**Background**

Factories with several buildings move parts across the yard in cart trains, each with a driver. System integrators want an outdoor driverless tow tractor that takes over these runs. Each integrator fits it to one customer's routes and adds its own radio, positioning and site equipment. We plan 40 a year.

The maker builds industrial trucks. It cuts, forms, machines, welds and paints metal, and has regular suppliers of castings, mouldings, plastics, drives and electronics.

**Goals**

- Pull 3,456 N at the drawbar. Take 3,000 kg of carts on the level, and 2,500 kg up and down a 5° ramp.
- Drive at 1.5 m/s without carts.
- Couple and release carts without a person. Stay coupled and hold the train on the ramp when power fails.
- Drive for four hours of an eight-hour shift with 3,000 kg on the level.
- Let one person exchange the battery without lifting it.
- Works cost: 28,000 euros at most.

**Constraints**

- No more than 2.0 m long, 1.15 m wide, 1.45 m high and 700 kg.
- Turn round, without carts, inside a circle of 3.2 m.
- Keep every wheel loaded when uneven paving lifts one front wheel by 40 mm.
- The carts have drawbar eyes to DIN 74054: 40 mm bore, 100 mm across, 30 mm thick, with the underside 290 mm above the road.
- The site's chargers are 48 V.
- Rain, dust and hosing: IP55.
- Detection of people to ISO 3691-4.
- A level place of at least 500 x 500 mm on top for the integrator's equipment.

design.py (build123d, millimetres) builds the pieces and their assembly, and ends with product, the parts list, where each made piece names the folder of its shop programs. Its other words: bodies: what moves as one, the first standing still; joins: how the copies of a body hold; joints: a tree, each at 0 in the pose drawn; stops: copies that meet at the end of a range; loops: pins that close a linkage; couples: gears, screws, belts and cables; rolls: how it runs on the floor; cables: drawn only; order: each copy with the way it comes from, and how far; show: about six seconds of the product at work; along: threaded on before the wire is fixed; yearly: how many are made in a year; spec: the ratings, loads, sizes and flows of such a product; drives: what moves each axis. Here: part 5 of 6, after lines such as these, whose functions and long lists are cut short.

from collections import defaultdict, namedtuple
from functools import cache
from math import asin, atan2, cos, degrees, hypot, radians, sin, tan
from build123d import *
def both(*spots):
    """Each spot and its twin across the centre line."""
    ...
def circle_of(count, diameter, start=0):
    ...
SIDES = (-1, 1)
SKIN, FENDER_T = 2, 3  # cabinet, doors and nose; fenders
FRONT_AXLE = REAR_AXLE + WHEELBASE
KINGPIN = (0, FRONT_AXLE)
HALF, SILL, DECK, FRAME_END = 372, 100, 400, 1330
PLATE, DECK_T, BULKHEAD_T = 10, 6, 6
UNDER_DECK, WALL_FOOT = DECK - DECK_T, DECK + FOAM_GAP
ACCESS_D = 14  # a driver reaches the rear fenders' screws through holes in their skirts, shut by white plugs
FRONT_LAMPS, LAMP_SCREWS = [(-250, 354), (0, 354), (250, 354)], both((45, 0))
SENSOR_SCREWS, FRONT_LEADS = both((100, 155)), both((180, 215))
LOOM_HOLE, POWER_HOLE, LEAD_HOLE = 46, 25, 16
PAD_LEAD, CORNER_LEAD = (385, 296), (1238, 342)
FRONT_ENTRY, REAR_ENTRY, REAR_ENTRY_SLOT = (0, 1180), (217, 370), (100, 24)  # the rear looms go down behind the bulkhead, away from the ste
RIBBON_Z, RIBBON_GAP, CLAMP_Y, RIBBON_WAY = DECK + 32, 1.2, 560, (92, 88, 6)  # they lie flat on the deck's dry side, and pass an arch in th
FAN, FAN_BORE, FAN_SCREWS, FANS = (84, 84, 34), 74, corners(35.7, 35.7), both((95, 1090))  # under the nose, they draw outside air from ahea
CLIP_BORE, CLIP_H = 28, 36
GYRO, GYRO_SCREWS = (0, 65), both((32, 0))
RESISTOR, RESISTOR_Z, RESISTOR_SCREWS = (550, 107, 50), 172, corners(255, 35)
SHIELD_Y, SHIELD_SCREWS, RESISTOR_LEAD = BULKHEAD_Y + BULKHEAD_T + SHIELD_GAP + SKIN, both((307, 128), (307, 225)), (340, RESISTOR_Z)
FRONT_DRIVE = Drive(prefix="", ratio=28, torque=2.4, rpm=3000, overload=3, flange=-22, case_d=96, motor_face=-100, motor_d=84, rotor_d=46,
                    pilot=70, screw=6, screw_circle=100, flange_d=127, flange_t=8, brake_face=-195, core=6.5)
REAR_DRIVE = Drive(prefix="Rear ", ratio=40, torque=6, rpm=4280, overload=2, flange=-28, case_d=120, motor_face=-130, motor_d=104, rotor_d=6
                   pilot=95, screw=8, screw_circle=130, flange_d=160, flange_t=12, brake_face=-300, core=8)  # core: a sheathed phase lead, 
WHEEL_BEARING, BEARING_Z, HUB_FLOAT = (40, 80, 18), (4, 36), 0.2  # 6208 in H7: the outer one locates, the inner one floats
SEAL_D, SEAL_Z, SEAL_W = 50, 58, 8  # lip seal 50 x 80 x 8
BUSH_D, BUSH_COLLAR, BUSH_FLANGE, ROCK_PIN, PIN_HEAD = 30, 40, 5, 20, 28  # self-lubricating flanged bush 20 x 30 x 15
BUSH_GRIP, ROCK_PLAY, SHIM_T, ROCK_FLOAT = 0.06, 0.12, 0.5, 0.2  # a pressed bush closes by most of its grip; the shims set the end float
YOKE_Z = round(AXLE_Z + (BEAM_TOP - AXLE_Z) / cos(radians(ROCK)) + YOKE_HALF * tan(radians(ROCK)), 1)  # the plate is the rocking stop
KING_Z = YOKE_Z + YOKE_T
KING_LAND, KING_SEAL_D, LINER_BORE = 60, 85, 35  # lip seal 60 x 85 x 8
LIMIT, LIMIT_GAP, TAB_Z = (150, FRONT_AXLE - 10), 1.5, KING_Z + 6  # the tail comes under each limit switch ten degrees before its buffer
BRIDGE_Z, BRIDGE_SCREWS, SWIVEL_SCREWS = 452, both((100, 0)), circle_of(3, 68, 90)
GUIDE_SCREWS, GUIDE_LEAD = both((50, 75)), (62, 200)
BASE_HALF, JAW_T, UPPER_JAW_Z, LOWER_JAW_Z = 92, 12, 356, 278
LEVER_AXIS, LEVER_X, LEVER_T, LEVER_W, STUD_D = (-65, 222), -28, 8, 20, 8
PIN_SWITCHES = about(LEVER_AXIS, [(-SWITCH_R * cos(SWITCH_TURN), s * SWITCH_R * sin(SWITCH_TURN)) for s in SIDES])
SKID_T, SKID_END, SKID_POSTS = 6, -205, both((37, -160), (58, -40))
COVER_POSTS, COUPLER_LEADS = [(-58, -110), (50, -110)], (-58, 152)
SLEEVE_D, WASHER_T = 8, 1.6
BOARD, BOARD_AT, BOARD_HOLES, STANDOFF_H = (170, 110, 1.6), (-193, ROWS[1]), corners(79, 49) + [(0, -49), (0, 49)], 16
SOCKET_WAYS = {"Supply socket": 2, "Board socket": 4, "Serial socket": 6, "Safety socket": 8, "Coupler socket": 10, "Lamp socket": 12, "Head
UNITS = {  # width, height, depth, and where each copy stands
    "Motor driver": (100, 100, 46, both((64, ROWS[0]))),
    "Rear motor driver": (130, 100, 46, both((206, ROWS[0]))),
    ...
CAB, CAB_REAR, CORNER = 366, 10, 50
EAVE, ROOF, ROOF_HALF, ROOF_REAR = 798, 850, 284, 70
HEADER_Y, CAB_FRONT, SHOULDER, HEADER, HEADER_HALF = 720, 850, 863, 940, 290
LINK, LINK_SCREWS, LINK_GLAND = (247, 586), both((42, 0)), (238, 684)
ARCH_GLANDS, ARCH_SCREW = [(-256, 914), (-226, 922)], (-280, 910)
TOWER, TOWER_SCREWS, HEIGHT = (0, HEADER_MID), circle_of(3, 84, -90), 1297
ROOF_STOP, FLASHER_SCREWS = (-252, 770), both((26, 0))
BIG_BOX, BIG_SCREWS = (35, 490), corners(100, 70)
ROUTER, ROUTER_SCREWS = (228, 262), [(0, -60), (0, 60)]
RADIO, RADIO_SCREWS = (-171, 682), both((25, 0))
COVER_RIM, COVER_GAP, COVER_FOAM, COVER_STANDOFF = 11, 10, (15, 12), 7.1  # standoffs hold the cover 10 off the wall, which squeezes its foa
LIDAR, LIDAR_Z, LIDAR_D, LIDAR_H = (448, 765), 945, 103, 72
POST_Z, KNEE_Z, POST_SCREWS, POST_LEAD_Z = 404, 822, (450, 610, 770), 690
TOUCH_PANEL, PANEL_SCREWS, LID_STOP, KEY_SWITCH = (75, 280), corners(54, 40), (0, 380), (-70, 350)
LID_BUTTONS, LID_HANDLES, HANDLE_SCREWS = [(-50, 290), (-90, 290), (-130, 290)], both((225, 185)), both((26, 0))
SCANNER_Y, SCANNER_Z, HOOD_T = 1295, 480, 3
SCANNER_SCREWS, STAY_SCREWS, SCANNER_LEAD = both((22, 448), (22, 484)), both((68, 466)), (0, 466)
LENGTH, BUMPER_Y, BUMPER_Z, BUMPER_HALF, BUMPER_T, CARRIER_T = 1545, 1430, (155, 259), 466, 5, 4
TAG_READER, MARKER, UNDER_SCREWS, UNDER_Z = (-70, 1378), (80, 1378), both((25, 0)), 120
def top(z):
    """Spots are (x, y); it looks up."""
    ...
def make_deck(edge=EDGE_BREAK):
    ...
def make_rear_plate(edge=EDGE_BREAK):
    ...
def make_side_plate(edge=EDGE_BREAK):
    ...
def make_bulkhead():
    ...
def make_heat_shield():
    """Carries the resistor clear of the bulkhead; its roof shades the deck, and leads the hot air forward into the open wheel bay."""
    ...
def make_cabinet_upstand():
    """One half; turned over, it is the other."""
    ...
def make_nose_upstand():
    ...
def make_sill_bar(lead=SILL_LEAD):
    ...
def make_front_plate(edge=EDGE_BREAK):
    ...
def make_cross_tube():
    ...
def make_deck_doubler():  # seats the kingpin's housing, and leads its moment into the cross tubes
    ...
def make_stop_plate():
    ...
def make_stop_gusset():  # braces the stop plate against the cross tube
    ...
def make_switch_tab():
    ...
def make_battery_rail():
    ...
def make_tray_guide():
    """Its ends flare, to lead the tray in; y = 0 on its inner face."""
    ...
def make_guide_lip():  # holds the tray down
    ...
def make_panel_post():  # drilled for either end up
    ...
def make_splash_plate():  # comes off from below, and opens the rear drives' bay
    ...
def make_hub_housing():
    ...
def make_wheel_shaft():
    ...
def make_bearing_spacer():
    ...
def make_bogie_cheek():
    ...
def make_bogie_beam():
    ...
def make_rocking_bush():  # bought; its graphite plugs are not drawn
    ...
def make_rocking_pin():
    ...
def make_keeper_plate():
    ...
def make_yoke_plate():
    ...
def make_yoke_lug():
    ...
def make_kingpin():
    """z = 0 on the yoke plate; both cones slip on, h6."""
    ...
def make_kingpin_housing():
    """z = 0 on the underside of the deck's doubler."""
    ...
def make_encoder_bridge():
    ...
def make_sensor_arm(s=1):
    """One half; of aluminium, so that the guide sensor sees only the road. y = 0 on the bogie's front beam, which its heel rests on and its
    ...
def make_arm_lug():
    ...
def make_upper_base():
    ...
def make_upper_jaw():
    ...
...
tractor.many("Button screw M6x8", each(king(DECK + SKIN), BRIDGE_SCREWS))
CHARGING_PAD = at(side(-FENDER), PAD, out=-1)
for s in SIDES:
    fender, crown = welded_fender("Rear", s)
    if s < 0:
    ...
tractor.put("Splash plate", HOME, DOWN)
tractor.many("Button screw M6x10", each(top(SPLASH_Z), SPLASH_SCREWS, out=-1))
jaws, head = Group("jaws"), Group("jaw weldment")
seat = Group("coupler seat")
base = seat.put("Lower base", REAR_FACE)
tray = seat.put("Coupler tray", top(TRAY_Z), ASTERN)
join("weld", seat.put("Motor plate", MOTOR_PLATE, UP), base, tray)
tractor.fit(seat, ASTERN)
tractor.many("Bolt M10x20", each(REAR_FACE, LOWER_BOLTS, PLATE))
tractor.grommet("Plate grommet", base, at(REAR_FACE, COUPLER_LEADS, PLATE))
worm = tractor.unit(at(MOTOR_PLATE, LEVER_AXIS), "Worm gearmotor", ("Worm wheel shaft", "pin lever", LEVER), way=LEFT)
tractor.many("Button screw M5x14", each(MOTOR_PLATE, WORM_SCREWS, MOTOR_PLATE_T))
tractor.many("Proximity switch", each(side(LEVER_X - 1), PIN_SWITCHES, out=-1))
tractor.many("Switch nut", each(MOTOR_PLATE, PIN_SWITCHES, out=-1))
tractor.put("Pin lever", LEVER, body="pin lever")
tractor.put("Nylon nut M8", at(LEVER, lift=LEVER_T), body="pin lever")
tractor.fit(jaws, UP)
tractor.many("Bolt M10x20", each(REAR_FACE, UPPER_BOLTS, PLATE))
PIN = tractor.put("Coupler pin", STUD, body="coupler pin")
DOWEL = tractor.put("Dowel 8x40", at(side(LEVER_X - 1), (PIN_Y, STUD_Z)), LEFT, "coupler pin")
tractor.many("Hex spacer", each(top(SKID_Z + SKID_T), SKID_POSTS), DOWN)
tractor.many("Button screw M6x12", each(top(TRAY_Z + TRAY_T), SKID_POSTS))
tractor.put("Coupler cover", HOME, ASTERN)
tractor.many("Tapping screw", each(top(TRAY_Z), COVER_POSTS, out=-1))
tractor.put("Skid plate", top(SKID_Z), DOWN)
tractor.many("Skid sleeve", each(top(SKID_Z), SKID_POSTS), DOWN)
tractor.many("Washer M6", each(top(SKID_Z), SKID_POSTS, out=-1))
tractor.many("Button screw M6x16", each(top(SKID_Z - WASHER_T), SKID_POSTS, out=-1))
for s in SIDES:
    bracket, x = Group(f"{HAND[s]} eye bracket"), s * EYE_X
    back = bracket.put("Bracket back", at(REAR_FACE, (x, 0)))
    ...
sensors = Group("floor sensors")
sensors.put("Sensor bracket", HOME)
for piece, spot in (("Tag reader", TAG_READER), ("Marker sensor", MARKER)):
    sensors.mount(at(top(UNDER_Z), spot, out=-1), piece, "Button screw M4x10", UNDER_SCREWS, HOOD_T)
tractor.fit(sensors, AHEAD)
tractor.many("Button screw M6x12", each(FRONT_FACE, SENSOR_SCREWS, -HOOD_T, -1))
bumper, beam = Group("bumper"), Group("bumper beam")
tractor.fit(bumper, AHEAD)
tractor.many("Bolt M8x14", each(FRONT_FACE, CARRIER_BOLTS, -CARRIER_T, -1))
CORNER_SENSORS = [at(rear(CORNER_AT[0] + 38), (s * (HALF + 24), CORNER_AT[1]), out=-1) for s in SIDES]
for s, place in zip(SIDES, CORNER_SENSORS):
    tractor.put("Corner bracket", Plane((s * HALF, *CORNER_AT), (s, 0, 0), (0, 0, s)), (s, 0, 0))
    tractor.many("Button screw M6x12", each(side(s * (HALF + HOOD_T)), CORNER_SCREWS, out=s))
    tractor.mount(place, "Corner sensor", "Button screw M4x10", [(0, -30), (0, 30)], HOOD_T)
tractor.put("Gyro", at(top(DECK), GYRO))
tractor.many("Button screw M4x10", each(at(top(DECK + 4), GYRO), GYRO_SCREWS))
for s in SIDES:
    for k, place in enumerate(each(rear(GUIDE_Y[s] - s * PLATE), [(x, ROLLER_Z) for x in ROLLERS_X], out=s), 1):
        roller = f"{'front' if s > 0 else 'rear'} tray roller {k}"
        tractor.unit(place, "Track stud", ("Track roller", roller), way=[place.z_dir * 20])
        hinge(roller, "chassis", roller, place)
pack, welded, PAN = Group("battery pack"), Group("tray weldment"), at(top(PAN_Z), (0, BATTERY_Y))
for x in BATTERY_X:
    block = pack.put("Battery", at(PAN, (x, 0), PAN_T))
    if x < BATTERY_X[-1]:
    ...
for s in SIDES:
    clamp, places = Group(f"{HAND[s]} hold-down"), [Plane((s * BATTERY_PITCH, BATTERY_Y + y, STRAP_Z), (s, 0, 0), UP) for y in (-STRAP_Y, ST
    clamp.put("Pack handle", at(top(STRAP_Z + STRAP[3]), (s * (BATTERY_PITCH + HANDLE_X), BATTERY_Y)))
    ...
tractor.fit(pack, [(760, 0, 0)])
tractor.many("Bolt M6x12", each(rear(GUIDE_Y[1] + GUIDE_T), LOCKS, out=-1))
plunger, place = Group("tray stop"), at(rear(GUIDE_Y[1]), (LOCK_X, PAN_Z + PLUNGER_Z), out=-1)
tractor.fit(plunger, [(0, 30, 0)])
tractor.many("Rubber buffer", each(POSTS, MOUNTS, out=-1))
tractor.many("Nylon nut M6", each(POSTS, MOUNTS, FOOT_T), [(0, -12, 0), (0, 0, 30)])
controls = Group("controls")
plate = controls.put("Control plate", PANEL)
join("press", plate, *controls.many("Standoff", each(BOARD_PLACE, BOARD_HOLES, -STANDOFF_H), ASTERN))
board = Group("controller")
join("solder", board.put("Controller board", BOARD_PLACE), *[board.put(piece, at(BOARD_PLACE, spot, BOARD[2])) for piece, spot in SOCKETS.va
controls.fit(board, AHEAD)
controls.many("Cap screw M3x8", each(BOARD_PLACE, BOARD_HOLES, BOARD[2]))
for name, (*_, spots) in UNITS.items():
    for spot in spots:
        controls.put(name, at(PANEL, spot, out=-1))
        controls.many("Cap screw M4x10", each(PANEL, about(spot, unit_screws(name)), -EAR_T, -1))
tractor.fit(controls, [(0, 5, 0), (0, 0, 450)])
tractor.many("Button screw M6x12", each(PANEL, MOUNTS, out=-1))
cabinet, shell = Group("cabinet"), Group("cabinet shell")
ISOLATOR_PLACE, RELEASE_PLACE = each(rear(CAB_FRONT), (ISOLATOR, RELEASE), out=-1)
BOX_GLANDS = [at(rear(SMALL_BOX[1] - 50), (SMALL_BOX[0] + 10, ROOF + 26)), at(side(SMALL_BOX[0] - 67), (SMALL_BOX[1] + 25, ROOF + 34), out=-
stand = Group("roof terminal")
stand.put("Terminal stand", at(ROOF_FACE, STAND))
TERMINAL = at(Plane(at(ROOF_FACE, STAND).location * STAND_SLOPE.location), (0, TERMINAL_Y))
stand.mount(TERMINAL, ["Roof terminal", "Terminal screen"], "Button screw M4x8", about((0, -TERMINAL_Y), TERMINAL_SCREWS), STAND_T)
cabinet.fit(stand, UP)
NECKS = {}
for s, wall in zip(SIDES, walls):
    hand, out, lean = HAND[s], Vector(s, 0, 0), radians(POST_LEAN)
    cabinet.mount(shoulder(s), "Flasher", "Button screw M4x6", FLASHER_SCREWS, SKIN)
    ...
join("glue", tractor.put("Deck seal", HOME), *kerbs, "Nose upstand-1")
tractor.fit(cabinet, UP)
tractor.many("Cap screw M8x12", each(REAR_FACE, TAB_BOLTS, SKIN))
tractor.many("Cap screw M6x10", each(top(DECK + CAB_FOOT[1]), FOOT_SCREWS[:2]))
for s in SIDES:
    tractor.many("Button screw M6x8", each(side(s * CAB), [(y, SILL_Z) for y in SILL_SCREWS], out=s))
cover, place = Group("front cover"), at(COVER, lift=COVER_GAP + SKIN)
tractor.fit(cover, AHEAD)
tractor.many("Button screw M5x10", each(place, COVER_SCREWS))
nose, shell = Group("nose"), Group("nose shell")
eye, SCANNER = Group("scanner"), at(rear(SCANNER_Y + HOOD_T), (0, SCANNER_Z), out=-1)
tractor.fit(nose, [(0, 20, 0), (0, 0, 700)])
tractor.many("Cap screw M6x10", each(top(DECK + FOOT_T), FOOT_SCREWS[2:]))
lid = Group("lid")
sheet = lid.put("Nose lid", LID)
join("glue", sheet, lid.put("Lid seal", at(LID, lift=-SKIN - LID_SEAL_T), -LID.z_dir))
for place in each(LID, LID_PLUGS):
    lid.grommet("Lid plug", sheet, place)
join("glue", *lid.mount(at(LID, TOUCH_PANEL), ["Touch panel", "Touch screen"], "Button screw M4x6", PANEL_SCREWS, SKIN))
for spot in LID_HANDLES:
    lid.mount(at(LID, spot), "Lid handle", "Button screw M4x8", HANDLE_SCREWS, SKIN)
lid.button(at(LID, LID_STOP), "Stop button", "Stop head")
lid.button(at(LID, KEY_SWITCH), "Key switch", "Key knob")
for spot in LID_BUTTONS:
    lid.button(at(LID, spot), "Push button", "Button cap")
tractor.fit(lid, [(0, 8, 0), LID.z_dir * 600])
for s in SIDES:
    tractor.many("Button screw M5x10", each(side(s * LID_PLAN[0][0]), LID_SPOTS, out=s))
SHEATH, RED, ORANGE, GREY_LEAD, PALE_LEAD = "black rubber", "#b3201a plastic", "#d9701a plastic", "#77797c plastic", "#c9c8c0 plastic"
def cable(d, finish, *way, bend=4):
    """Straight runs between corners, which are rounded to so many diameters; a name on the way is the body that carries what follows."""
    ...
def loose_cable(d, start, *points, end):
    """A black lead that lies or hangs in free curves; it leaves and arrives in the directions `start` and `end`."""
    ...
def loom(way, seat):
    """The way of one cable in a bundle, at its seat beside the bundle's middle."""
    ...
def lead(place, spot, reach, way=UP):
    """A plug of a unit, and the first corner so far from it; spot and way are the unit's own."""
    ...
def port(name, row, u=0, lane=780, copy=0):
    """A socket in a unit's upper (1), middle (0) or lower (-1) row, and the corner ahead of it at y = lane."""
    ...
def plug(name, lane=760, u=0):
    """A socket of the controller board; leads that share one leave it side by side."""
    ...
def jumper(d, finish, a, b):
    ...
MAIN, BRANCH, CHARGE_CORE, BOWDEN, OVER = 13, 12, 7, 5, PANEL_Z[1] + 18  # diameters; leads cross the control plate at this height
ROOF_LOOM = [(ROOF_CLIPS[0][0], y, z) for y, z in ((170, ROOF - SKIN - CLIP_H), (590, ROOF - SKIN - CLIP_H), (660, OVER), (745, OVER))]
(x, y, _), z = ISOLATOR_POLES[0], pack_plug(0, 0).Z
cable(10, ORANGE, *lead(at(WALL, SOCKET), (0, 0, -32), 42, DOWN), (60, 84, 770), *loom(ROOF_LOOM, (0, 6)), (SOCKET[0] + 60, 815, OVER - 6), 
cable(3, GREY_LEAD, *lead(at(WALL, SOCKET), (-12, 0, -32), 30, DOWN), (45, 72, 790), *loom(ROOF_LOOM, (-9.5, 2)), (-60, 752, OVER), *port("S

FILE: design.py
jumper(5, GREY_LEAD, port("Navigation computer", -1, 60, 762), port("Ethernet switch", -1, -5, 762))
jumper(5, GREY_LEAD, port("Navigation computer", -1, 30, 768), plug("computer", 768))
jumper(4, GREY_LEAD, port("Navigation computer", -1, 45, 783), port("Safety controller", 1, -24, 783))
jumper(7, GREY_LEAD, port("Safety controller", 1, -36, 766), plug("safety", 766))
for k in range(2):
    jumper(4, GREY_LEAD, port("Safety controller", -1, 36 - 12 * k, 803 + 7 * k), port("Contactor", -1, (-20, 25)[k], 803 + 7 * k, k))
cable(5, GREY_LEAD, *plug("drivers", 761), (-272, 761, 555), (-272, 761, 490), *port("Rear motor driver", -1, -52, 761)[::-1])
CHAIN = [("Rear motor driver", 0), ("Motor driver", 0), ("Motor driver", 1), ("Rear motor driver", 1)]
for (a, i), (b, j) in zip(CHAIN, CHAIN[1:]):  # CAN, and 24 V for the logic
    jumper(6, GREY_LEAD, port(a, -1, UNITS[a][0] / 2 - 10, 762, i), port(b, -1, 10 - UNITS[b][0] / 2, 762, j))
for (name, k), u, lane in zip(CHAIN, (-36, -24, 0, 12), (766, 766, 770, 770)):  # stop input, brake supply and encoder tracks
    jumper(7, GREY_LEAD, port("Safety controller", -1, u, lane), port(name, 1, SIDES[k] * (-54 if name == CHAIN[0][0] else -22), lane, k))
for k, fan in enumerate(FANS):
    x, z = 132 + 6 * k, 490 - 6 * k
    cable(3, SHEATH, (*fan, UNDER_DECK), (*fan, z), (x, fan[1] - 40, z), (x, 836, z), (x, 836, 670), *port("Converter 24 V", -1, 32 + 8 * k, 790)[::-1])

# Wheel drives. The rear looms lie flat under the tray and go down into the rear bay; the bogie's loom rises from the hollow kingpin in a free loop, and twists over 0.6 m
PHASES = ("U", "V", "W")
DRIVE_LEADS = {"encoder": 5, "brake": 4, "release": BOWDEN, "Hall": 5, **dict.fromkeys(PHASES, REAR_DRIVE.core)}
RIBBONS = {-1: {"coupler motor": 4, "pin down": 3, "pin up": 3, **DRIVE_LEADS, "plus": CHARGE_CORE, "minus": CHARGE_CORE},  # diameters, from the middle outward
           1: {**DRIVE_LEADS, "thermal switch": 4, "plus": CHARGE_CORE, "minus": CHARGE_CORE}}
KING_LOOM = [(0, CAB_FRONT - 24, 540), (0, CAB_FRONT - 24, 640), (*KINGPIN, 640), (*KINGPIN, YOKE_Z - 24)]
OUTER_SEATS, INNER_SEATS = circle_of(10, 27), circle_of(5, 11.2, 90)  # fifteen cables fill 38 % of the liner
KING_SEATS = {s: {**{phase: OUTER_SEATS[k] for phase, k in zip(PHASES, outer)}, "release": OUTER_SEATS[outer[3]], "brake": INNER_SEATS[inner[0]], "encoder": INNER_SEATS[inner[1]], "Hall": hall}
              for s, outer, inner, hall in ((-1, (6, 5, 4, 3), (1, 2), INNER_SEATS[0]), (1, (9, 0, 1, 8), (4, 3), OUTER_SEATS[2]))}


def ribbon(s, name, lane, drop):
    """A cable's way in the left or right flat loom: from y = lane in the cabinet, back under the tray and down to z = drop in the rear bay."""
    room, k = [d + RIBBON_GAP for d in RIBBONS[s].values()], list(RIBBONS[s]).index(name)
    x = s * (REAR_ENTRY[0] + sum(room[:k]) + (room[k] - sum(room)) / 2)
    return [(x, lane, RIBBON_Z), (x, REAR_ENTRY[1], RIBBON_Z), (x, REAR_ENTRY[1], drop)]


def through_kingpin(seat, start, drop):
    """A cable's way in the bogie's loom: from z = start in the cabinet, over the loop and down to z = drop in the bogie."""
    first, *loop, end = loom(KING_LOOM, seat)
    return [Vector(first.X, first.Y, start), *loop, "yoke", (end.X, end.Y, KING_Z), "bogie", (end.X, end.Y, drop)]

def drive_ends(drive, hub):
    """Each lead's plug on a wheel drive, with its first corner."""
    brake, (signal, *phases) = brake_place(drive, hub), motor_plugs(drive)
    ends = {phase: lead(hub, spot, 4 * drive.core + 8 * k, AHEAD) for k, (phase, spot) in enumerate(zip(PHASES, phases))}
    return {**ends, "Hall": lead(hub, signal, 20, AHEAD), "brake": lead(brake, BRAKE_PLUG, 20, AHEAD), "encoder": lead(brake, ENCODER_PLUG, 22, AHEAD),
            "release": lead(brake, RELEASE_FERRULE, 50 if drive is REAR_DRIVE else 26, AHEAD)}


def release_end(k, drop):
    """One of the four outlets under the release lever's drum, and the corner below it."""
    end = RELEASE_PLACE.from_local_coords((-10, -19.5, -42 + 7 * k))
    return [end, (end.X, end.Y, drop)]


for k, s in enumerate(SIDES):
    ends = drive_ends(REAR_DRIVE, REAR_HUBS[f"rear {HAND[s]}"])
    for phase, u in zip(PHASES, (4, 26, 48)):
        cable(REAR_DRIVE.core, ORANGE, *port("Rear motor driver", 1, s * u, 780, k), *ribbon(s, phase, 780, ends[phase][1].Z), *ends[phase][::-1])
    for name, finish, u, drop in (("encoder", GREY_LEAD, -38, 210), ("brake", SHEATH, -22, 220), ("Hall", GREY_LEAD, 14, 238)):
        cable(DRIVE_LEADS[name], finish, *port("Rear motor driver", -1, s * u, 760, k), *ribbon(s, name, 760, drop), *ends[name][::-1])
    start = release_end(k, RIBBON_Z + 10 * k)
    cable(BOWDEN, SHEATH, *start, *ribbon(s, "release", start[0].Y, ends["release"][1].Z + 70), *ends["release"][::-1], bend=7)
    ends = drive_ends(FRONT_DRIVE, FRONT_HUBS[f"front {HAND[s]}"])
    for name, row, u in (("U", 1, 4), ("V", 1, 21), ("W", 1, 38), ("encoder", -1, -16), ("brake", -1, 0), ("Hall", -1, 16)):
        d, finish = (FRONT_DRIVE.core, ORANGE) if name in PHASES else (DRIVE_LEADS[name], SHEATH if name == "brake" else GREY_LEAD)
        socket_end = port("Motor driver", row, s * u, KING_LOOM[0][1] + KING_SEATS[s][name][1], k)
        cable(d, finish, *socket_end, *through_kingpin(KING_SEATS[s][name], socket_end[0][2] + 30 * (row < 0), ends[name][1].Z + 8 * (row < 0)), *ends[name][::-1])
    cable(BOWDEN, SHEATH, *release_end(2 + k, 456 - 8 * k), *through_kingpin(KING_SEATS[s]["release"], 456 - 8 * k, 256), *ends["release"][::-1], bend=7)
cable(5, GREY_LEAD, *plug("guide sensor", 803), *through_kingpin(OUTER_SEATS[7], 570, 258), (-GUIDE_LEAD[0], FRONT_AXLE + 45, GUIDE_LEAD[1]),
      (-GUIDE_LEAD[0], FRONT_AXLE + 125, GUIDE_LEAD[1]), (-40, FRONT_AXLE + 170, 110), "sensor arm", *lead(GUIDE_SENSOR, (0, 0, 0), 60, DOWN)[::-1])
cable(5, GREY_LEAD, *lead(king(BRIDGE_Z), SWIVEL_PLUG, 35, AHEAD), (-60, 1005, 520), *port("Safety controller", -1, -12, 900)[::-1])
cable(4, SHEATH, *lead(RELEASE_PLACE, (0, 22, -30), 66, AHEAD), *port("Safety controller", 0, -36, CAB_FRONT - 30)[::-1])

# The brake resistor shares the right rear loom, charging pad and coupler the left one
x, y = RESISTOR[0] / 2, SHIELD_Y + RESISTOR[2] / 2
RESISTOR_LOOM = [(RESISTOR_LEAD[0], REAR_ENTRY[1] - 10, RESISTOR_Z), (RESISTOR_LEAD[0], y, RESISTOR_Z), (x, y, RESISTOR_Z)]
for name, seat, source, drop in (("plus", (-4, -2), port("Brake chopper", -1, 5, 797), 290), ("minus", (4, -2), port("Brake chopper", -1, 13, 800), 300),
                                 ("thermal switch", (0, 5), port("Safety controller", 1, 12, 788), 255)):
    d, way, end = RIBBONS[1][name], ribbon(1, name, source[1][1], drop), loom(RESISTOR_LOOM, seat)
    over = [(way[0][0], way[0][1], source[0][2] + 20)] * (name == "thermal switch")
    turn = end[0] - Vector(0, 2 * seat[1], 0)
    cable(d, ORANGE if d == CHARGE_CORE else SHEATH, *source, *over, *way, (turn.X, turn.Y, drop - 30), turn, *end[1:])
for k, name in enumerate(("plus", "minus")):
    v = 8 * k - 4
    way = ribbon(-1, name, 812 + v, PAD_LEAD[1] + v)
    cable(CHARGE_CORE, ORANGE, *port("Bus block", -1, v - 42, way[0][1]), (way[0][0], *port("Bus block", -1, 0, way[0][1])[1][1:]), *way, (-330, PAD_LEAD[0], PAD_LEAD[1] + v),
          (-415, PAD_LEAD[0], PAD_LEAD[1] + v), *lead(CHARGING_PAD, (0, v, -16), 40, DOWN)[::-1])
SWITCH_END = LEVER_X - 33
for k, (name, (u, v)) in enumerate((("coupler motor", (1, 3)), ("pin down", (-3, 0)), ("pin up", (1, -3.5)))):
    x, z = COUPLER_LEADS[0] + u, COUPLER_LEADS[1] + v
    if k == 0:
        end = [(x, -24, z), (x, -24, 280), (x, LEVER_AXIS[0] + WORM_CAN[0] + 19, 280)]
    else:
        y, high = PIN_SWITCHES[k - 1]
        end = [(x, -22, z), (x - 4, -42, 180), (x - 6, y + 26, 180 + 4 * k), *[(SWITCH_END - 11, y + 20, high - 14)] * (k > 1), (SWITCH_END - 11, y, high), (SWITCH_END, y, high)]
    clip = [(x, y, UNDER_DECK - CLIP_H + v) for y in (REAR_ENTRY[1], COUPLER_CLIP[1] - 40)]
    cable(RIBBONS[-1][name], SHEATH, *plug("coupler", 788 + 4 * k, 4 - 4 * k), *ribbon(-1, name, 788 + 4 * k, clip[0][2]), *clip, (x, 90, z), *end)

# Front loom: through the nose, down through the deck and along the front plate
FRONT_LOOM = [(FRONT_CLIP[0], y, z) for y, z in ((CAB_FRONT - 30, 470), (890, 470), (960, DECK + CLIP_H), (1080, DECK + CLIP_H))] + [(*FRONT_ENTRY, DECK + CLIP_H), (*FRONT_ENTRY, 362)]
SEATS = iter(circle_of(8, 20) + both((3, 0)))


def forward_lead(d, source, *way):
    cable(d, SHEATH, *source, *loom(FRONT_LOOM, next(SEATS)), *way)


for k, (x, z) in enumerate(FRONT_LAMPS):
    forward_lead(4, plug("lamps", u=5 * k - 5), (x, 1290, z), (x, FRAME_END, z))
for s, sensor in zip(SIDES, CORNER_SENSORS):
    forward_lead(4, port("Safety controller", 0, 6 * s - 18, 790), (s * 325, *CORNER_LEAD), (sensor.origin.X, *CORNER_LEAD), sensor.origin)
    x, y = s * LIMIT[0], LIMIT[1]
    forward_lead(3, plug("sensors", 755, 4.5 * s), (s * 118, 1060, 345), (s * 118, y, 345), (x, y, 345), (x, y, KING_Z + LIMIT_GAP + 32))
for name, spot, u in (("tag reader", TAG_READER, -2.5), ("sensors", MARKER, 2.5)):
    x, z = FRONT_LEADS[0][0] + u, FRONT_LEADS[0][1]
    forward_lead(4, plug(name, 782), (x, 1296 + u, 350 + 2 * u), (x, 1296 + u, z), (x, spot[1], z), (*spot, z - 20 + 4 * u), (*spot, UNDER_Z))
x, z = FRONT_LEADS[1]
forward_lead(5, port("Safety controller", 0, 0, 824), (x, 1296, 345), (x, 1296, z), (x, BUMPER_Y + BUMPER_T, z))

# Nose and lid
cable(8, SHEATH, *port("Safety controller", 0, 12, 800), (-70, 1000, 560), (-60, 1120, 500), *lead(SCANNER, (0, SCANNER_LEAD[1] - SCANNER_Z, 0), 100, DOWN)[::-1])
under_lid = lambda spot, far=25, u=0, deep=BARREL: lead(at(LID, spot), (u, 0, -deep), far + BARREL - deep, DOWN)
cable(5, SHEATH, *port("Safety controller", 0, 36, 780), (-40, 850, 590), (-48, 1000, 560), *under_lid(LID_STOP, 28)[::-1])
cable(5, SHEATH, *port("Safety controller", 0, 24, 810), (-59, 1000, 570), *under_lid(KEY_SWITCH)[::-1])
cable(5, GREY_LEAD, *plug("touch panel", 810), (-60, 980, 590), *under_lid(TOUCH_PANEL, deep=28)[::-1])
for k, spot in enumerate(LID_BUTTONS):
    jumper(5, GREY_LEAD, under_lid(TOUCH_PANEL, 20 + 6 * k, -38 + 8 * k, 28), under_lid(spot, 20 + 6 * k))

# Header, lidars and rear wall
cable(5, SHEATH, *lead(top(HEADER), (*TOWER, 0), 70, DOWN), (-170, 752, 800), *plug("header", 752)[::-1])
cable(5, SHEATH, *lead(top(HEADER), (*ROOF_STOP, -BARREL), 40, DOWN), (-48, 822, 780), *port("Safety controller", 1, 0, 822)[::-1])
for s in SIDES:
    cable(3, SHEATH, *lead(shoulder(s), (0, 0, 0), 35, DOWN), (-180 + 10 * s, 808, 850 + 5 * s), *plug("header", 808, -7 * s)[::-1])
    x, y, neck = s * LIDAR[0], LIDAR[1], NECKS[s]
    cable(6, SHEATH, (x, y - 58, LIDAR_Z + 9), (x, y - 80, LIDAR_Z + 9), (x - s * 50, y - 80, LIDAR_Z - 18), neck.from_local_coords((-52, -45 * s, NECK_LEAD)),
          *[neck.from_local_coords(p) for p in ((-52, 0, NECK_LEAD), (2, 0, NECK_LEAD), (2, 0, 0))], (s * (POST_X + 2), y, POST_LEAD_Z), (s * 320, y, POST_LEAD_Z),
          (s * 280, 790, POST_LEAD_Z), *port("Ethernet switch", -1, 10 + 15 * (s > 0), 790)[::-1])
cable(4, GREY_LEAD, (*GYRO, DECK + 24), (*GYRO, 470), (-60, GYRO[1] + 20, 520), (-60, GYRO[1] + 20, 790), *loom(ROOF_LOOM, (-5, -5)), (-200, 796, OVER), *plug("gyro", 796)[::-1])
x, z = LINK_GLAND
cable(6.5, SHEATH, (LINK[0] - 22, CAB_REAR - 49, LINK[1] + 25), (LINK[0] - 22, CAB_REAR - 49, LINK[1] + 33), (x + 4, CAB_REAR - 52, LINK[1] + 60), (x, CAB_REAR - 54, z), (x, 90, z), (x, 90, 790),
      *loom(ROOF_LOOM, (5, -5)), (60, 802, OVER + 12), (-220, 802, OVER + 12), *plug("data link", 802)[::-1])

# The cords round the coupler's rain cover and its hump, and the pale lead with its plug that hangs beside it
cable(4, SHEATH, *[(40, y, z) for y, z in ((-PLATE, 277.5), (-175, 277.5), (-192.5, 260), (-192.5, 181), (-175, 163.5), (-PLATE, 163.5))])
loose_cable(4, ASTERN, (-86, -PLATE, 242), (-88, -60, 258), (-87, -105, 268), (-74, -122, 275), (-58, -127, 277.5), (-42, -118, 277.5), (-35, -90, 277), end=AHEAD)
x = -BASE_HALF - 5
cable(4, PALE_LEAD, (-BASE_HALF + 4, -PLATE, 218), (x, -24, 205), (x, -16, 160), (x, -16, 112))
cable(9, PALE_LEAD, (x, -16, 112), (x, -16, 66))

# Open leads on the roof
LYING = ROOF + 5.5
for k, (x, z) in enumerate(ARCH_GLANDS):
    cable(7, SHEATH, *port("Ethernet switch", 1, -28 + 14 * k, 780 + 8 * k), (x, 752, 850), (x, 752, z), (x, HEADER_Y - 25, z))
(x0, z0), (x1, z1) = ARCH_GLANDS
loose_cable(7, ASTERN, (x0, HEADER_Y - 25, z0), (-262, 650, 900), (-245, 590, 862), (-225, 520, LYING), (-210, 375, LYING), (-180, 265, LYING + 3), (-135, 180, 874),
            BOX_GLANDS[1].from_local_coords((0, 0, 14)), end=RIGHT)
loose_cable(7, ASTERN, (x1, HEADER_Y - 25, z1), (-228, 655, 908), (-228, 612, 870), (-218, 560, LYING + 3), (-185, 525, LYING), (-140, 515, LYING + 10),
            (BIG_BOX[0] - 131, 515, LYING + 18), end=RIGHT)
loose_cable(7, -TERMINAL.y_dir, TERMINAL.from_local_coords((-10, -64, 7)), (-156, 500, 866), (-148, 420, LYING + 3), (-118, 355, 860), (-70, 338, 874), (-9, 345, 891), (63, 360, 913),
            (117, 366, 916), (163, 352, 909), (184, 298, 897), (168, 215, 895), (113, 140, 902), (42, 100, 914), (-27, 82, 919), (-68, 62, 914), (-88, 42, 894), (-76, 24, 871),
            (-42, 16, 862), (-6, 30, 869), BOX_GLANDS[0].from_local_coords((0, 0, 14)), end=AHEAD)
cable(7, SHEATH, (*RADIO, ROOF + 186), (*RADIO, 1066), (-117, 695, 1066), (-117, 695, 930), (-70, 630, 890), (-70, BIG_BOX[1] + 98, 890))
loose_cable(7, RIGHT, (BIG_BOX[0] + 131, 430, 868), (196, 420, 867), (212, 395, 867), (212, ROUTER[1] + 104, 867), end=ASTERN)


# ---------------------------------------------------------------- parts list
WHITE, BLACK, DARK = "#e6e3d8 paint", "#1c1d22 paint", "#34363a paint"
S235, DC01, ALLOY, C45, BRONZE = "mild steel S235", "steel DC01", "aluminium 5052-H32", "steel C45", "phosphor bronze"
MADE = [  # material, finish, pieces
    (S235, WHITE, ["Deck", "Rear plate", "Side plate", "Bulkhead", "Front plate", "Cross tube", "Deck doubler", "Stop plate", "Stop gusset", "Switch tab", "Battery rail", "Tray guide", "Guide lip", "Panel post",
                   "Cabinet upstand", "Nose upstand", "Sill bar", "Cabinet foot",
                   "Bracket back", "Bracket shelf", "Bracket foot", "Bracket rib", "Lidar post", "Post bar", "Lidar neck", "Arm cap", "Foot", "Bumper carrier", "Bumper gusset", "Bumper back"]),
    (DC01, WHITE, ["Rear wall", "Side wall", "Roof", "Corner facet", "Header", "Header arch", "Front wall", "Wall stiffener", "Front cover", "Cabinet tab", "Door", "Door end", "Door hinge end", "Nose lid", "Corner bracket",
                   "Fender rib", *[f"{piece} {hand}" for piece in ("Rear fender", "Front fender", "Fender skirt", "Fender cap") for hand in HAND.values()]]),
    (S235, BLACK, ["Bogie cheek", "Bogie beam", "Arm lug", "Yoke plate", "Yoke lug", "Upper base", "Upper jaw", "Jaw rib", "Lower jaw", "Throat", "Jaw web", "Lower base", "Coupler tray",
                   "Motor plate", "Battery tray", "Tray rib", "Lifting lug", "Battery strap", "Terminal stand"]),
    (DC01, BLACK, ["Splash plate", "Blanking plate", "Scanner stay"]),
    (DC01, DARK, ["Nose"]),
    (DC01, "#1f3f77 paint", ["Scanner hood"]),
    (S235, "zinc steel", ["Keeper plate", "Encoder bridge"]),
    (C45, "zinc steel", ["Hub housing", "Kingpin housing", "Bearing spacer", "Pin lever"]),
    ("alloy steel 42CrMo4", "zinc steel", ["Wheel shaft", "Kingpin", "Coupler pin"]),
    ("stainless steel 420", "steel", ["Rocking pin"]),
    ("stainless steel 304", "steel", ["Heat shield"]),
    (BRONZE, "bronze", ["Pin bush"]),
    (ALLOY, "aluminium", ["Sensor arm left", "Sensor arm right", "Sensor bracket", "Control plate", "Lidar plate"]),
    ("PA12", "#76828e plastic", ["Coupler cover"]),
    ("PC", "#6f747a plastic", ["Skid plate"]),
    ("foam", "black rubber", ["Door seal", "Lid seal", "Cover gasket", "Nose seal", "Battery cushion", "Battery spacer"]),
    ("rubber EPDM", "black rubber", ["Blanking gasket", "Battery pad"]),
    ("FR4", "green", ["Controller board"]),
]
STEEL, ALU, GREY, BLACK_PLASTIC, RUBBER = ("steel", "steel"), ("aluminium", "aluminium"), ("ASA", "#9a9b96 plastic"), ("PA6", "#15161a plastic"), ("rubber EPDM", "black rubber")
BLACK_METAL, PALE = ("aluminium", BLACK), ("PC", "#dcdacf plastic")
# Latches, lamps, boxes and the other units on the skin are sold with a gasket under their foot; only the hinges' gaskets are drawn
BOUGHT = {  # what is ordered: (piece, material, finish, grams) for each of its parts
    "planetary reducer 28:1, hollow keyed output 35, 150 N m, 300 N m peak": [("Reducer case", "steel", DARK, 2700), ("Reducer carrier", *STEEL, 1100), ("Reducer sun", *STEEL, 150)],
    "brushless motor 48 V 750 W 3000 rpm IP65 with Hall sensors, thermistor and 70 A phase sockets": [("Motor stator", *BLACK_METAL, 2300), ("Motor rotor", *STEEL, 950)],
    "planetary reducer 40:1, hollow keyed output 35, 260 N m, 520 N m peak": [("Rear reducer case", "steel", DARK, 4900), ("Rear reducer carrier", *STEEL, 3000), ("Rear reducer sun", *STEEL, 150)],
    "brushless traction motor 48 V 1500 W, 6 N m to 2400 rpm, 4300 rpm top, IP65 with Hall sensors, thermistor and 120 A phase sockets": [("Rear motor stator", *BLACK_METAL, 4600), ("Rear motor rotor", *STEEL, 2600)],
    "spring-applied brake 24 V 20 W 6 N m IP65 with self-returning cable release": [("Brake body", *STEEL, 930), ("Brake disc", *STEEL, 80)],
    "spring-applied brake 24 V 20 W 4 N m IP65 with self-returning cable release": [("Rear brake body", *STEEL, 930), ("Rear brake disc", *STEEL, 80)],
    "quarter-turn control lever for four Bowden cables, with detents and a 24 V safety switch, 2 NC, IP65": [("Release case", "zinc", BLACK, 330), ("Release lever", "zinc", "#e8c21c paint", 170)],
    "incremental safety encoder, sine and cosine, SIL 2, 5 V 1024 lines IP65": [("Encoder case", *BLACK_PLASTIC, 45), ("Encoder disc", *BLACK_PLASTIC, 7)],
    "ball bearing 6208-2RS C3": [("Bearing outer ring", *STEEL, 240), ("Bearing inner ring", *STEEL, 130)],
    "circlip DIN 472 80 x 2.5": [("Hub circlip", "spring steel", "blackened steel", 22)],
    "taper roller bearing 32010": [("Taper cone", *STEEL, 240), ("Taper cup", *STEEL, 130)],
    "lip seal 50 x 80 x 8 NBR": [("Hub seal", "rubber NBR", "black rubber", 42)],
    "lip seal 60 x 85 x 8 NBR": [("Kingpin seal", "rubber NBR", "black rubber", 42)],
    "self-locking bearing nut KM8 M40x1.5": [("Shaft locknut", *STEEL, 85)],
    "self-locking bearing nut KM10 M50x1.5": [("Kingpin locknut", *STEEL, 150)],
    "parallel key DIN 6885 A 10x8x45": [("Key", *STEEL, 27)],
    "self-lubricating flanged bush 20 x 30 x 15, bronze with graphite plugs": [("Rocking bush", BRONZE, "bronze", 68)],
    "shim ring DIN 988 20 x 28 x 0.5": [("Shim", *STEEL, 1)],
    "solid rubber wheel 300 x 80 on a steel rim, 400 kg": [("Wheel rim", "steel", "#55585c paint", 3700), ("Tyre", "rubber NR", "black rubber", 3500)],
    "guard roller 80 x 25 with stud M8": [("Roller stud", *STEEL, 45), ("Guard roller", "PA6", "#15161a plastic", 110)],
    "shoulder screw ISO 7379 10 x 12, M8": [("Shoulder screw", "stainless steel 304", "steel", 22)],
    "flanged plastic plain bearing 10 x 12 x 10": [("Arm bush", "acetal (POM)", "#4a4c50 plastic", 1)],
    "sealed track roller 32 x 14 with stud M10, 3 kN": [("Track stud", *STEEL, 28), ("Track roller", *STEEL, 62)],
    "sprung index plunger M12x1.5, pin 6, stroke 9": [("Plunger body", "steel", "zinc steel", 14), ("Plunger pin", "steel", "blackened steel", 18)],
    "bow handle 160, M6": [("Pack handle", *BLACK_METAL, 55)],
    "rubber-metal stop buffer 50 x 25 with stud M10, 4 kN": [("Steering buffer", "rubber NR", "black rubber", 100)],
    "hollow-shaft absolute safety encoder 45, SIL 2, 24 V, CANopen Safety": [("Swivel encoder case", *ALU, 260), ("Swivel encoder hub", *STEEL, 90)],
    "inductive proximity switch M8x1 24 V IP67": [("Proximity switch", "stainless steel 304", "steel", 15)],
    "rubber-metal buffer 20 x 15, M6 stud and nut": [("Rubber buffer", "rubber NR", "black rubber", 15)],
    "self-locking worm gear motor 24 V 25 W 12 N m 6 rpm": [("Worm gearmotor", *ALU, 900), ("Worm wheel shaft", *STEEL, 150)],
    "hex spacer M6 x 30": [("Hex spacer", "stainless steel 304", "steel", 15)],
    "eye bolt DIN 580 M12": [("Eye bolt", "steel", "zinc steel", 170)],
    "button head screw 1/4-20 UNC x 5/8": [("Lidar screw", "stainless steel 304", "steel", 5)],
    **{f"split membrane cable entry 100 x 24 for {ways} cables IP65": [(f"Cable entry {where}", *RUBBER, 20)] for where, ways in (("left", 12), ("right", 10))},
    "split membrane cable entry 46 x 6 for 10 cables IP65": [("Cable entry front", *RUBBER, 14)],
    "split sealing insert 38 for 15 cables IP65": [("Kingpin plug", *RUBBER, 5)],
    "cable bush 38 with a bore of 35": [("Kingpin liner", *BLACK_PLASTIC, 6)],
    "self-adhesive hollow D seal 20 x 12, EPDM sponge, 3.6 m": [("Deck seal", "foam", "black rubber", 250)],
    "hole plug 14 x 3": [("Fender plug", "LDPE", "#e6e3d8 plastic", 1)],
    "sealing hole plug 16 x 2": [("Lid plug", *RUBBER, 1)],
    "silicone grommet 25 x 6": [("Bulkhead grommet", "silicone", "black rubber", 4)],
    "grommet 25 x 10": [("Pad grommet", *RUBBER, 4)],
    "grommet 16 x 10": [("Plate grommet", *RUBBER, 2)],
    "sealing grommet 16 x 5 for a cable of 6": [("Post grommet", *RUBBER, 1)],
    "spacing sleeve 6.2 x 8 x 6": [("Skid sleeve", "stainless steel 304", "steel", 1)],
    "sealing grommet 16 x 2 for a cable of 8": [("Sheet grommet", *RUBBER, 1)],
    **{f"Micro-Fit 3.0 header, {ways} ways, with plug, 5 A": [(piece, *BLACK_PLASTIC, ways // 2)] for piece, ways in SOCKET_WAYS.items()},
    "sealing grommet 12 x 3 for a cable of 6": [("Arm grommet", *RUBBER, 1)],
    "self-adhesive loom clip 28": [("Loom clip", *BLACK_PLASTIC, 6)],
    "self-adhesive flat cable clamp 86 x 8": [("Ribbon clamp", *BLACK_PLASTIC, 25)],
    "filter vent 120 x 50 IP55": [("Filter vent", *PALE, 45)],
    "filter fan 80 mm 24 V 3 W, 25 m3/h, IP55": [("Filter fan", *BLACK_PLASTIC, 160)],
    "blanking grommet 30": [("Blanking plug", *RUBBER, 7)],
    "sealed lead-acid battery 12 V 150 Ah": [("Battery", "ABS", "#3b3d42 plastic", 45000)],
    "insulated pole clamp 18 for 50 mm2": [("Pole clamp", "PVC", "#15161a plastic", 60)],
    "battery connector 350 A 48 V, both halves": [("Battery plug", "PC", "#2d4f8a plastic", 230), ("Battery socket", "PC", "#2d4f8a plastic", 230)],
    "brushless motor driver 48 V 20 A, 60 A peak, CAN, 24 V logic, safe stop input, encoder and brake looped through": [("Motor driver", *BLACK_METAL, 600)],
    "brushless motor driver 48 V 40 A, 80 A peak, field weakening, CAN, 24 V logic, safe stop input, encoder and brake looped through": [("Rear motor driver", *BLACK_METAL, 850)],
    "safety controller 24 V 8 W, two channels, with speed monitor for four encoders, CANopen Safety and timed outputs": [("Safety controller", "PC", "#e8c21c plastic", 450)],
    "covered distribution block 48 V 300 A with branch fuses, charge relay and precharge resistor": [("Bus block", *BLACK_PLASTIC, 600)],
    "sealed DC contactor 48 V 300 A, coil 24 V 3 W": [("Contactor", *BLACK_PLASTIC, 450)],
    "brake chopper 60 V 50 A": [("Brake chopper", *ALU, 250)],
    "brake resistor 1.2 ohm 2 kW (3 kW for 60 s) IP65 with thermal switch 150 C": [("Brake resistor", *ALU, 4800)],
    "fanless navigation computer 12 V 25 W": [("Navigation computer", *BLACK_METAL, 900)],
    "Ethernet switch 12 V 4 W with power for sensors": [("Ethernet switch", "steel", "#2d4f8a paint", 300)],
    "DC converter 48 V to 24 V 10 A": [("Converter 24 V", *ALU, 500)],
    "DC converter 48 V to 12 V 8 A": [("Converter 12 V", *ALU, 300)],
    "battery isolator switch 48 V 300 A IP65": [("Isolator", "PA6", "#b3201a plastic", 300)],
    "fuse 300 A 80 V in an insulated pole clamp 18": [("Main fuse", "PVC", "#b3201a plastic", 180)],
    "inertial sensor 24 V 1 W, CAN": [("Gyro", "aluminium", "#d06a1c paint", 90)],
    "magnetic guide sensor 24 V 2 W IP67": [("Guide sensor", *BLACK_PLASTIC, 450)],
    "RFID tag reader 24 V 2 W IP67": [("Tag reader", *BLACK_PLASTIC, 250)],
    "magnetic marker sensor 24 V 1 W IP67": [("Marker sensor", *BLACK_PLASTIC, 150)],
    "photoelectric obstacle sensor 24 V 1 W IP67": [("Corner sensor", *BLACK_PLASTIC, 80)],
    "16-channel lidar with its brushless motor 12 V 8 W IP67": [("Lidar base", "aluminium", "#b9bcc0 paint", 300), ("Lidar rotor", "aluminium", "#1d5a32 plastic", 380),
                                                ("Lidar window", "PC", "#0e1c26 plastic", 50), ("Lidar cap", "aluminium", "#d8dadc paint", 100)],
    "outdoor safety laser scanner with switched fields 24 V 7 W IP65": [("Scanner", "aluminium", DARK, 1050), ("Scanner window", "PC", "#0c0d12 plastic", 100)],
    "foam safety bumper 930 mm with two-channel switch and threaded rail": [("Bumper", "TPU", "#1b1e2c plastic", 3200)],
    "LED signal tower 100 with melody horn 24 V 12 W IP65": [("Tower base", *PALE, 950), ("Amber lens", "PC", "#f08a0a plastic", 150), ("Red lens", "PC", "#d8182c plastic", 160), ("Tower cap", *PALE, 60)],
    "emergency stop button 22 mm, 2 NC, IP65": [("Stop button", "PA6", "#b9b6ae plastic", 50), ("Stop head", "PA6", "#c0182a plastic", 20)],
    "spring-return key switch 22 mm 24 V, 2 NO, IP65": [("Key switch", "zinc", "chrome", 60), ("Key knob", *BLACK_PLASTIC, 8)],
    "push button 22 mm 24 V IP65": [("Push button", *BLACK_PLASTIC, 30), ("Button cap", "PC", "#2a8a3c plastic", 3)],
    "ring nut M22x1": [("Button nut", *BLACK_PLASTIC, 3)],
    "flat LED flasher 24 V 1 W IP67": [("Flasher", "PC", "#5a3a32 plastic", 20)],
    "LED turn lamp 24 V 3 W IP67": [("Turn lamp", "PC", "#4a4e58 plastic", 120)],
    "LED running lamp 24 V 3 W IP67": [("Running lamp", "PC", "#f0a030 plastic", 120)],
    "touch panel 4.3 inch 24 V 4 W IP65": [("Touch panel", "PC", "#a9b0c4 plastic", 250), ("Touch screen", "glass", "#dfe8f4 plastic", 15)],
    "recessed grip 72 x 42": [("Lid handle", *BLACK_PLASTIC, 25)],
    "friction hinge 180 degrees, 2 N m, with gaskets, screwed from behind": [("Hinge frame", "zinc", WHITE, 100), ("Hinge leaf", "zinc", WHITE, 45), ("Frame gasket", *RUBBER, 1), ("Leaf gasket", *RUBBER, 1)],
    "flat-handle quarter-turn cam latch with friction detent IP65": [("Latch case", "zinc", BLACK, 110), ("Latch handle", "zinc", BLACK, 70), ("Latch cam", "steel", "zinc steel", 20)],
    "charging socket 48 V 30 A with pilot contact and flap IP66": [("Charge socket", "PA6", "#c9c5bb plastic", 170), ("Socket flap", "PA6", "#d6d2c8 plastic", 35)],
    "optical data link 24 V 2 W IP65 with rain hood": [("Data link", "PC", "#85838c plastic", 220), ("Link hood", *PALE, 25), ("Link plug", "PA6", "#1a1728 plastic", 25), ("Link lens", "PC", "#15161a plastic", 5)],
    "contactless charging receiver 48 V 30 A IP65 with plug": [("Charging pad", "PA6", "#14161f plastic", 2600)],
    "weatherproof equipment box 265 x 200 x 137 with catches": [("Equipment box", *GREY, 900), ("Equipment box lid", *GREY, 400), ("Box catch", "stainless steel 304", "#6d6c66 paint", 25)],
    "weatherproof switch box 12 V with two red controls": [("Switch box", "ASA", "#85898b plastic", 300), ("Box gland", *PALE, 6), ("Box knob", "PA6", "#7c2230 plastic", 5), ("Box button", "PA6", "#7c2230 plastic", 8)],
    "outdoor radio router 12 V 6 W": [("Radio router", "ASA", "#1b1a33 plastic", 500), ("Router lid", "ASA", "#b9b4e0 plastic", 120)],
    "satellite position receiver 12 V 3 W IP67": [("Position receiver", "aluminium", "#33323f paint", 550)],
    "rugged terminal 5 inch 12 V 5 W IP67": [("Roof terminal", "PC", "#b4b2c0 plastic", 280), ("Terminal screen", "glass", "#7c8298 plastic", 20)],
}
# All screws, and the plain nuts, carry a locking patch, which also seals those that pass the skin; it is not drawn
NORMS = {"Cap screw": "ISO4762", "Button screw": "ISO7380", "Black screw": "ISO7380", "Set screw": "ISO4026", "Bolt": "ISO4017", "Nut": "ISO4032", "Nylon nut": "ISO7040", "Washer": "ISO7089", "Clinch nut": "CLINCH", "Tie rod": "ROD", "Dowel": "ISO2338", "Gland": "GLAND"}
PIECES = {piece: {"folder": piece.lower().replace(" ", "_"), "material": material, "finish": finish} for material, finish, pieces in MADE for piece in pieces}
PIECES |= {piece: {"bought": unit, "material": material, "finish": finish, "grams": grams} for unit, parts in BOUGHT.items() for piece, material, finish, grams in parts}

PIECES |= {piece: {"bought": f"{NORMS[kind]} {size}", "finish": "zinc steel"} for piece in AT for kind, _, size in [piece.rpartition(" ")] if kind in NORMS}
PIECES |= {f"Gland nut M{d}": {"bought": f"ISO4035 M{d}x1.5"} for d in (12, 16)}
PIECES |= {"Switch nut": {"bought": "ISO4035 M8x1"}, "Plunger nut": {"bought": "ISO4035 M12x1.5"}, "Tapping screw": {"bought": "TAPPING 4.2x13"}, "Standoff": {"bought": f"STANDOFF M3x{STANDOFF_H}"}}
PIECES["Cover standoff"] = {"bought": f"STANDOFF M5x{COVER_GAP + SKIN}"}
PIECES["Hub circlip"]["flexible"] = True
PIECES["Black screw M8x16"]["finish"], PIECES["Gland M16"]["finish"], PIECES["Gland M12"]["finish"] = "blackened steel", BLACK_PLASTIC[1], PALE[1]

if __name__ == "__main__":
    assembly = Compound(children=[
        AT["Deck"][0] * make_deck(),  # Deck-1
        *[place * make_side_plate() for place in AT["Side plate"]],  # Side plate
        *[place * make_cross_tube() for place in AT["Cross tube"]],  # Cross tube
        AT["Deck doubler"][0] * make_deck_doubler(),  # Deck doubler-1
        AT["Bulkhead"][0] * make_bulkhead(),  # Bulkhead-1
        AT["Front plate"][0] * make_front_plate(),  # Front plate-1
        AT["Rear plate"][0] * make_rear_plate(),  # Rear plate-1
        *[place * make_stop_plate() for place in AT["Stop plate"]],  # Stop plate
        *[place * make_stop_gusset() for place in AT["Stop gusset"]],  # Stop gusset
        *[place * make_switch_tab() for place in AT["Switch tab"]],  # Switch tab
        *[place * make_foot() for place in AT["Foot"]],  # Foot
        *[place * make_cabinet_upstand() for place in AT["Cabinet upstand"]],  # Cabinet upstand
        AT["Nose upstand"][0] * make_nose_upstand(),  # Nose upstand-1
        *[place * make_sill_bar() for place in AT["Sill bar"]],  # Sill bar
        *[place * make_battery_rail() for place in AT["Battery rail"]],  # Battery rail
        *[place * make_tray_guide() for place in AT["Tray guide"]],  # Tray guide
        *[place * make_guide_lip() for place in AT["Guide lip"]],  # Guide lip
        *[place * make_panel_post() for place in AT["Panel post"]],  # Panel post
        AT["Cable entry left"][0] * make_loom_seal("Cable entry left"),  # Cable entry left-1
        AT["Cable entry right"][0] * make_loom_seal("Cable entry right"),  # Cable entry right-1
        AT["Cable entry front"][0] * make_loom_seal("Cable entry front"),  # Cable entry front-1
        AT["Bulkhead grommet"][0] * make_grommet(POWER_HOLE, BULKHEAD_T),  # Bulkhead grommet-1
        AT["Pad grommet"][0] * make_grommet(POWER_HOLE, PLATE),  # Pad grommet-1
        *[place * make_grommet(LEAD_HOLE, PLATE) for place in AT["Plate grommet"]],  # Plate grommet
        *[place * make_rubber_buffer() for place in AT["Rubber buffer"]],  # Rubber buffer
        *[place * make_steering_buffer() for place in AT["Steering buffer"]],  # Steering buffer
        *[place * make_proximity_switch() for place in AT["Proximity switch"]],  # Proximity switch
        *[place * make_switch_nut() for place in AT["Switch nut"]],  # Switch nut
        *[place * make_hex_spacer() for place in AT["Hex spacer"]],  # Hex spacer
        *[place * make_filter_vent() for place in AT["Filter vent"]],  # Filter vent
        *[place * make_filter_fan() for place in AT["Filter fan"]],  # Filter fan
        AT["Heat shield"][0] * make_heat_shield(),  # Heat shield-1
        AT["Brake resistor"][0] * make_brake_resistor(),  # Brake resistor-1
        *[place * make_loom_clip() for place in AT["Loom clip"]],  # Loom clip
        *[place * make_ribbon_clamp() for place in AT["Ribbon clamp"]],  # Ribbon clamp
        *[place * make_front_lamp("Turn lamp") for place in AT["Turn lamp"]],  # Turn lamp
        AT["Running lamp"][0] * make_front_lamp("Running lamp"),  # Running lamp-1
        *[place * make_eye_bolt() for place in AT["Eye bolt"]],  # Eye bolt
        *[place * make_reducer_case(FRONT_DRIVE) for place in AT["Reducer case"]],  # Reducer case
        *[place * make_reducer_case(REAR_DRIVE) for place in AT["Rear reducer case"]],  # Rear reducer case
        *[place * make_reducer_carrier(FRONT_DRIVE) for place in AT["Reducer carrier"]],  # Reducer carrier
        *[place * make_reducer_carrier(REAR_DRIVE) for place in AT["Rear reducer carrier"]],  # Rear reducer carrier
        *[place * make_reducer_sun(FRONT_DRIVE) for place in AT["Reducer sun"]],  # Reducer sun
        *[place * make_reducer_sun(REAR_DRIVE) for place in AT["Rear reducer sun"]],  # Rear reducer sun
        *[place * make_motor_stator(FRONT_DRIVE) for place in AT["Motor stator"]],  # Motor stator
        *[place * make_motor_stator(REAR_DRIVE) for place in AT["Rear motor stator"]],  # Rear motor stator
        *[place * make_motor_rotor(FRONT_DRIVE) for place in AT["Motor rotor"]],  # Motor rotor
        *[place * make_motor_rotor(REAR_DRIVE) for place in AT["Rear motor rotor"]],  # Rear motor rotor
        *[place * make_brake_body(FRONT_DRIVE) for place in AT["Brake body"]],  # Brake body
        *[place * make_brake_body(REAR_DRIVE) for place in AT["Rear brake body"]],  # Rear brake body
        *[place * make_brake_disc() for place in AT["Brake disc"]],  # Brake disc
        *[place * make_brake_disc() for place in AT["Rear brake disc"]],  # Rear brake disc
        *[place * make_encoder_case() for place in AT["Encoder case"]],  # Encoder case
        *[place * make_encoder_disc() for place in AT["Encoder disc"]],  # Encoder disc
        *[place * make_hub_housing() for place in AT["Hub housing"]],  # Hub housing
        *[place * make_ring(52.8, *WHEEL_BEARING[1:]) for place in AT["Bearing outer ring"]],  # Bearing outer ring
        *[place * make_ring(WHEEL_BEARING[0], 52.6, WHEEL_BEARING[2]) for place in AT["Bearing inner ring"]],  # Bearing inner ring
        *[place * make_ring(SEAL_D, WHEEL_BEARING[1], SEAL_W) for place in AT["Hub seal"]],  # Hub seal
        *[place * make_hub_circlip() for place in AT["Hub circlip"]],  # Hub circlip
        *[place * make_wheel_shaft() for place in AT["Wheel shaft"]],  # Wheel shaft
        *[place * make_bearing_spacer() for place in AT["Bearing spacer"]],  # Bearing spacer
        *[place * make_shaft_locknut() for place in AT["Shaft locknut"]],  # Shaft locknut
        *[place * make_key() for place in AT["Key"]],  # Key
        *[place * make_bogie_beam() for place in AT["Bogie beam"]],  # Bogie beam
        *[place * make_bogie_cheek() for place in AT["Bogie cheek"]],  # Bogie cheek
        *[place * make_arm_lug() for place in AT["Arm lug"]],  # Arm lug
        *[place * make_rocking_bush() for place in AT["Rocking bush"]],  # Rocking bush
        AT["Yoke plate"][0] * make_yoke_plate(),  # Yoke plate-1
        *[place * make_yoke_lug() for place in AT["Yoke lug"]],  # Yoke lug
        AT["Kingpin"][0] * make_kingpin(),  # Kingpin-1
        AT["Kingpin plug"][0] * make_loom_seal("Kingpin plug"),  # Kingpin plug-1
        AT["Kingpin seal"][0] * make_ring(KING_LAND, KING_SEAL_D, SEAL_W),  # Kingpin seal-1
        *[place * make_taper_cone() for place in AT["Taper cone"]],  # Taper cone
        *[place * make_taper_cup() for place in AT["Taper cup"]],  # Taper cup
        AT["Kingpin housing"][0] * make_kingpin_housing(),  # Kingpin housing-1
        AT["Kingpin locknut"][0] * make_kingpin_locknut(),  # Kingpin locknut-1
        AT["Kingpin liner"][0] * make_kingpin_liner(),  # Kingpin liner-1
        *[place * make_plain_ring(ROCK_PIN, PIN_HEAD, SHIM_T) for place in AT["Shim"]],  # Shim
        AT["Rocking pin"][0] * make_rocking_pin(),  # Rocking pin-1
        AT["Keeper plate"][0] * make_keeper_plate(),  # Keeper plate-1
        AT["Sensor arm left"][0] * make_sensor_arm(-1),  # Sensor arm left-1
        AT["Sensor arm right"][0] * make_sensor_arm(),  # Sensor arm right-1
        *[place * make_arm_bush() for place in AT["Arm bush"]],  # Arm bush
        *[place * make_shoulder_screw() for place in AT["Shoulder screw"]],  # Shoulder screw
        AT["Guide sensor"][0] * make_guide_sensor(),  # Guide sensor-1
        *[place * make_roller_stud() for place in AT["Roller stud"]],  # Roller stud
        *[place * make_guard_roller() for place in AT["Guard roller"]],  # Guard roller
        AT["Encoder bridge"][0] * make_encoder_bridge(),  # Encoder bridge-1
        AT["Swivel encoder case"][0] * make_swivel_encoder_case(),  # Swivel encoder case-1
        AT["Swivel encoder hub"][0] * make_swivel_encoder_hub(),  # Swivel encoder hub-1
        *[place * make_wheel_rim() for place in AT["Wheel rim"]],  # Wheel rim
        *[place * make_tyre() for place in AT["Tyre"]],  # Tyre
        AT["Rear fender left"][0] * make_rear_fender(-1),  # Rear fender left-1
        *[place * make_fender_cap(-1) for place in AT["Fender cap left"]],  # Fender cap left
        *[place * make_fender_rib() for place in AT["Fender rib"]],  # Fender rib
        *[place * make_hole_plug(ACCESS_D, FENDER_T) for place in AT["Fender plug"]],  # Fender plug
        AT["Charging pad"][0] * make_charging_pad(),  # Charging pad-1
        AT["Front fender left"][0] * make_front_fender(-1),  # Front fender left-1
        AT["Fender skirt left"][0] * make_fender_skirt(-1),  # Fender skirt left-1
        *[place * make_fender_cap() for place in AT["Fender cap right"]],  # Fender cap right
        AT["Rear fender right"][0] * make_rear_fender(),  # Rear fender right-1
        AT["Front fender right"][0] * make_front_fender(),  # Front fender right-1
        AT["Fender skirt right"][0] * make_fender_skirt(),  # Fender skirt right-1
        AT["Splash plate"][0] * make_splash_plate(),  # Splash plate-1
        AT["Upper base"][0] * make_upper_base(),  # Upper base-1
        AT["Lower jaw"][0] * make_lower_jaw(),  # Lower jaw-1
        AT["Jaw web"][0] * make_jaw_web(),  # Jaw web-1
        AT["Throat"][0] * make_throat(),  # Throat-1
        AT["Upper jaw"][0] * make_upper_jaw(),  # Upper jaw-1
        AT["Jaw rib"][0] * make_jaw_rib(),  # Jaw rib-1
        AT["Pin bush"][0] * make_pin_bush(),  # Pin bush-1
        AT["Lower base"][0] * make_lower_base(),  # Lower base-1
        AT["Coupler tray"][0] * make_coupler_tray(),  # Coupler tray-1
        AT["Motor plate"][0] * make_motor_plate(),  # Motor plate-1
        AT["Worm gearmotor"][0] * make_worm_gearmotor(),  # Worm gearmotor-1
        AT["Worm wheel shaft"][0] * make_worm_wheel_shaft(),  # Worm wheel shaft-1
        AT["Pin lever"][0] * make_pin_lever(),  # Pin lever-1
        AT["Coupler pin"][0] * make_coupler_pin(),  # Coupler pin-1
        AT["Coupler cover"][0] * make_coupler_cover(),  # Coupler cover-1
        *[place * make_tapping_screw() for place in AT["Tapping screw"]],  # Tapping screw
        AT["Skid plate"][0] * make_skid_plate(),  # Skid plate-1
        *[place * make_plain_ring(6.2, SLEEVE_D, SKID_T) for place in AT["Skid sleeve"]],  # Skid sleeve
        *[place * make_bracket_back() for place in AT["Bracket back"]],  # Bracket back
        *[place * make_bracket_rib() for place in AT["Bracket rib"]],  # Bracket rib
        *[place * make_bracket_foot() for place in AT["Bracket foot"]],  # Bracket foot
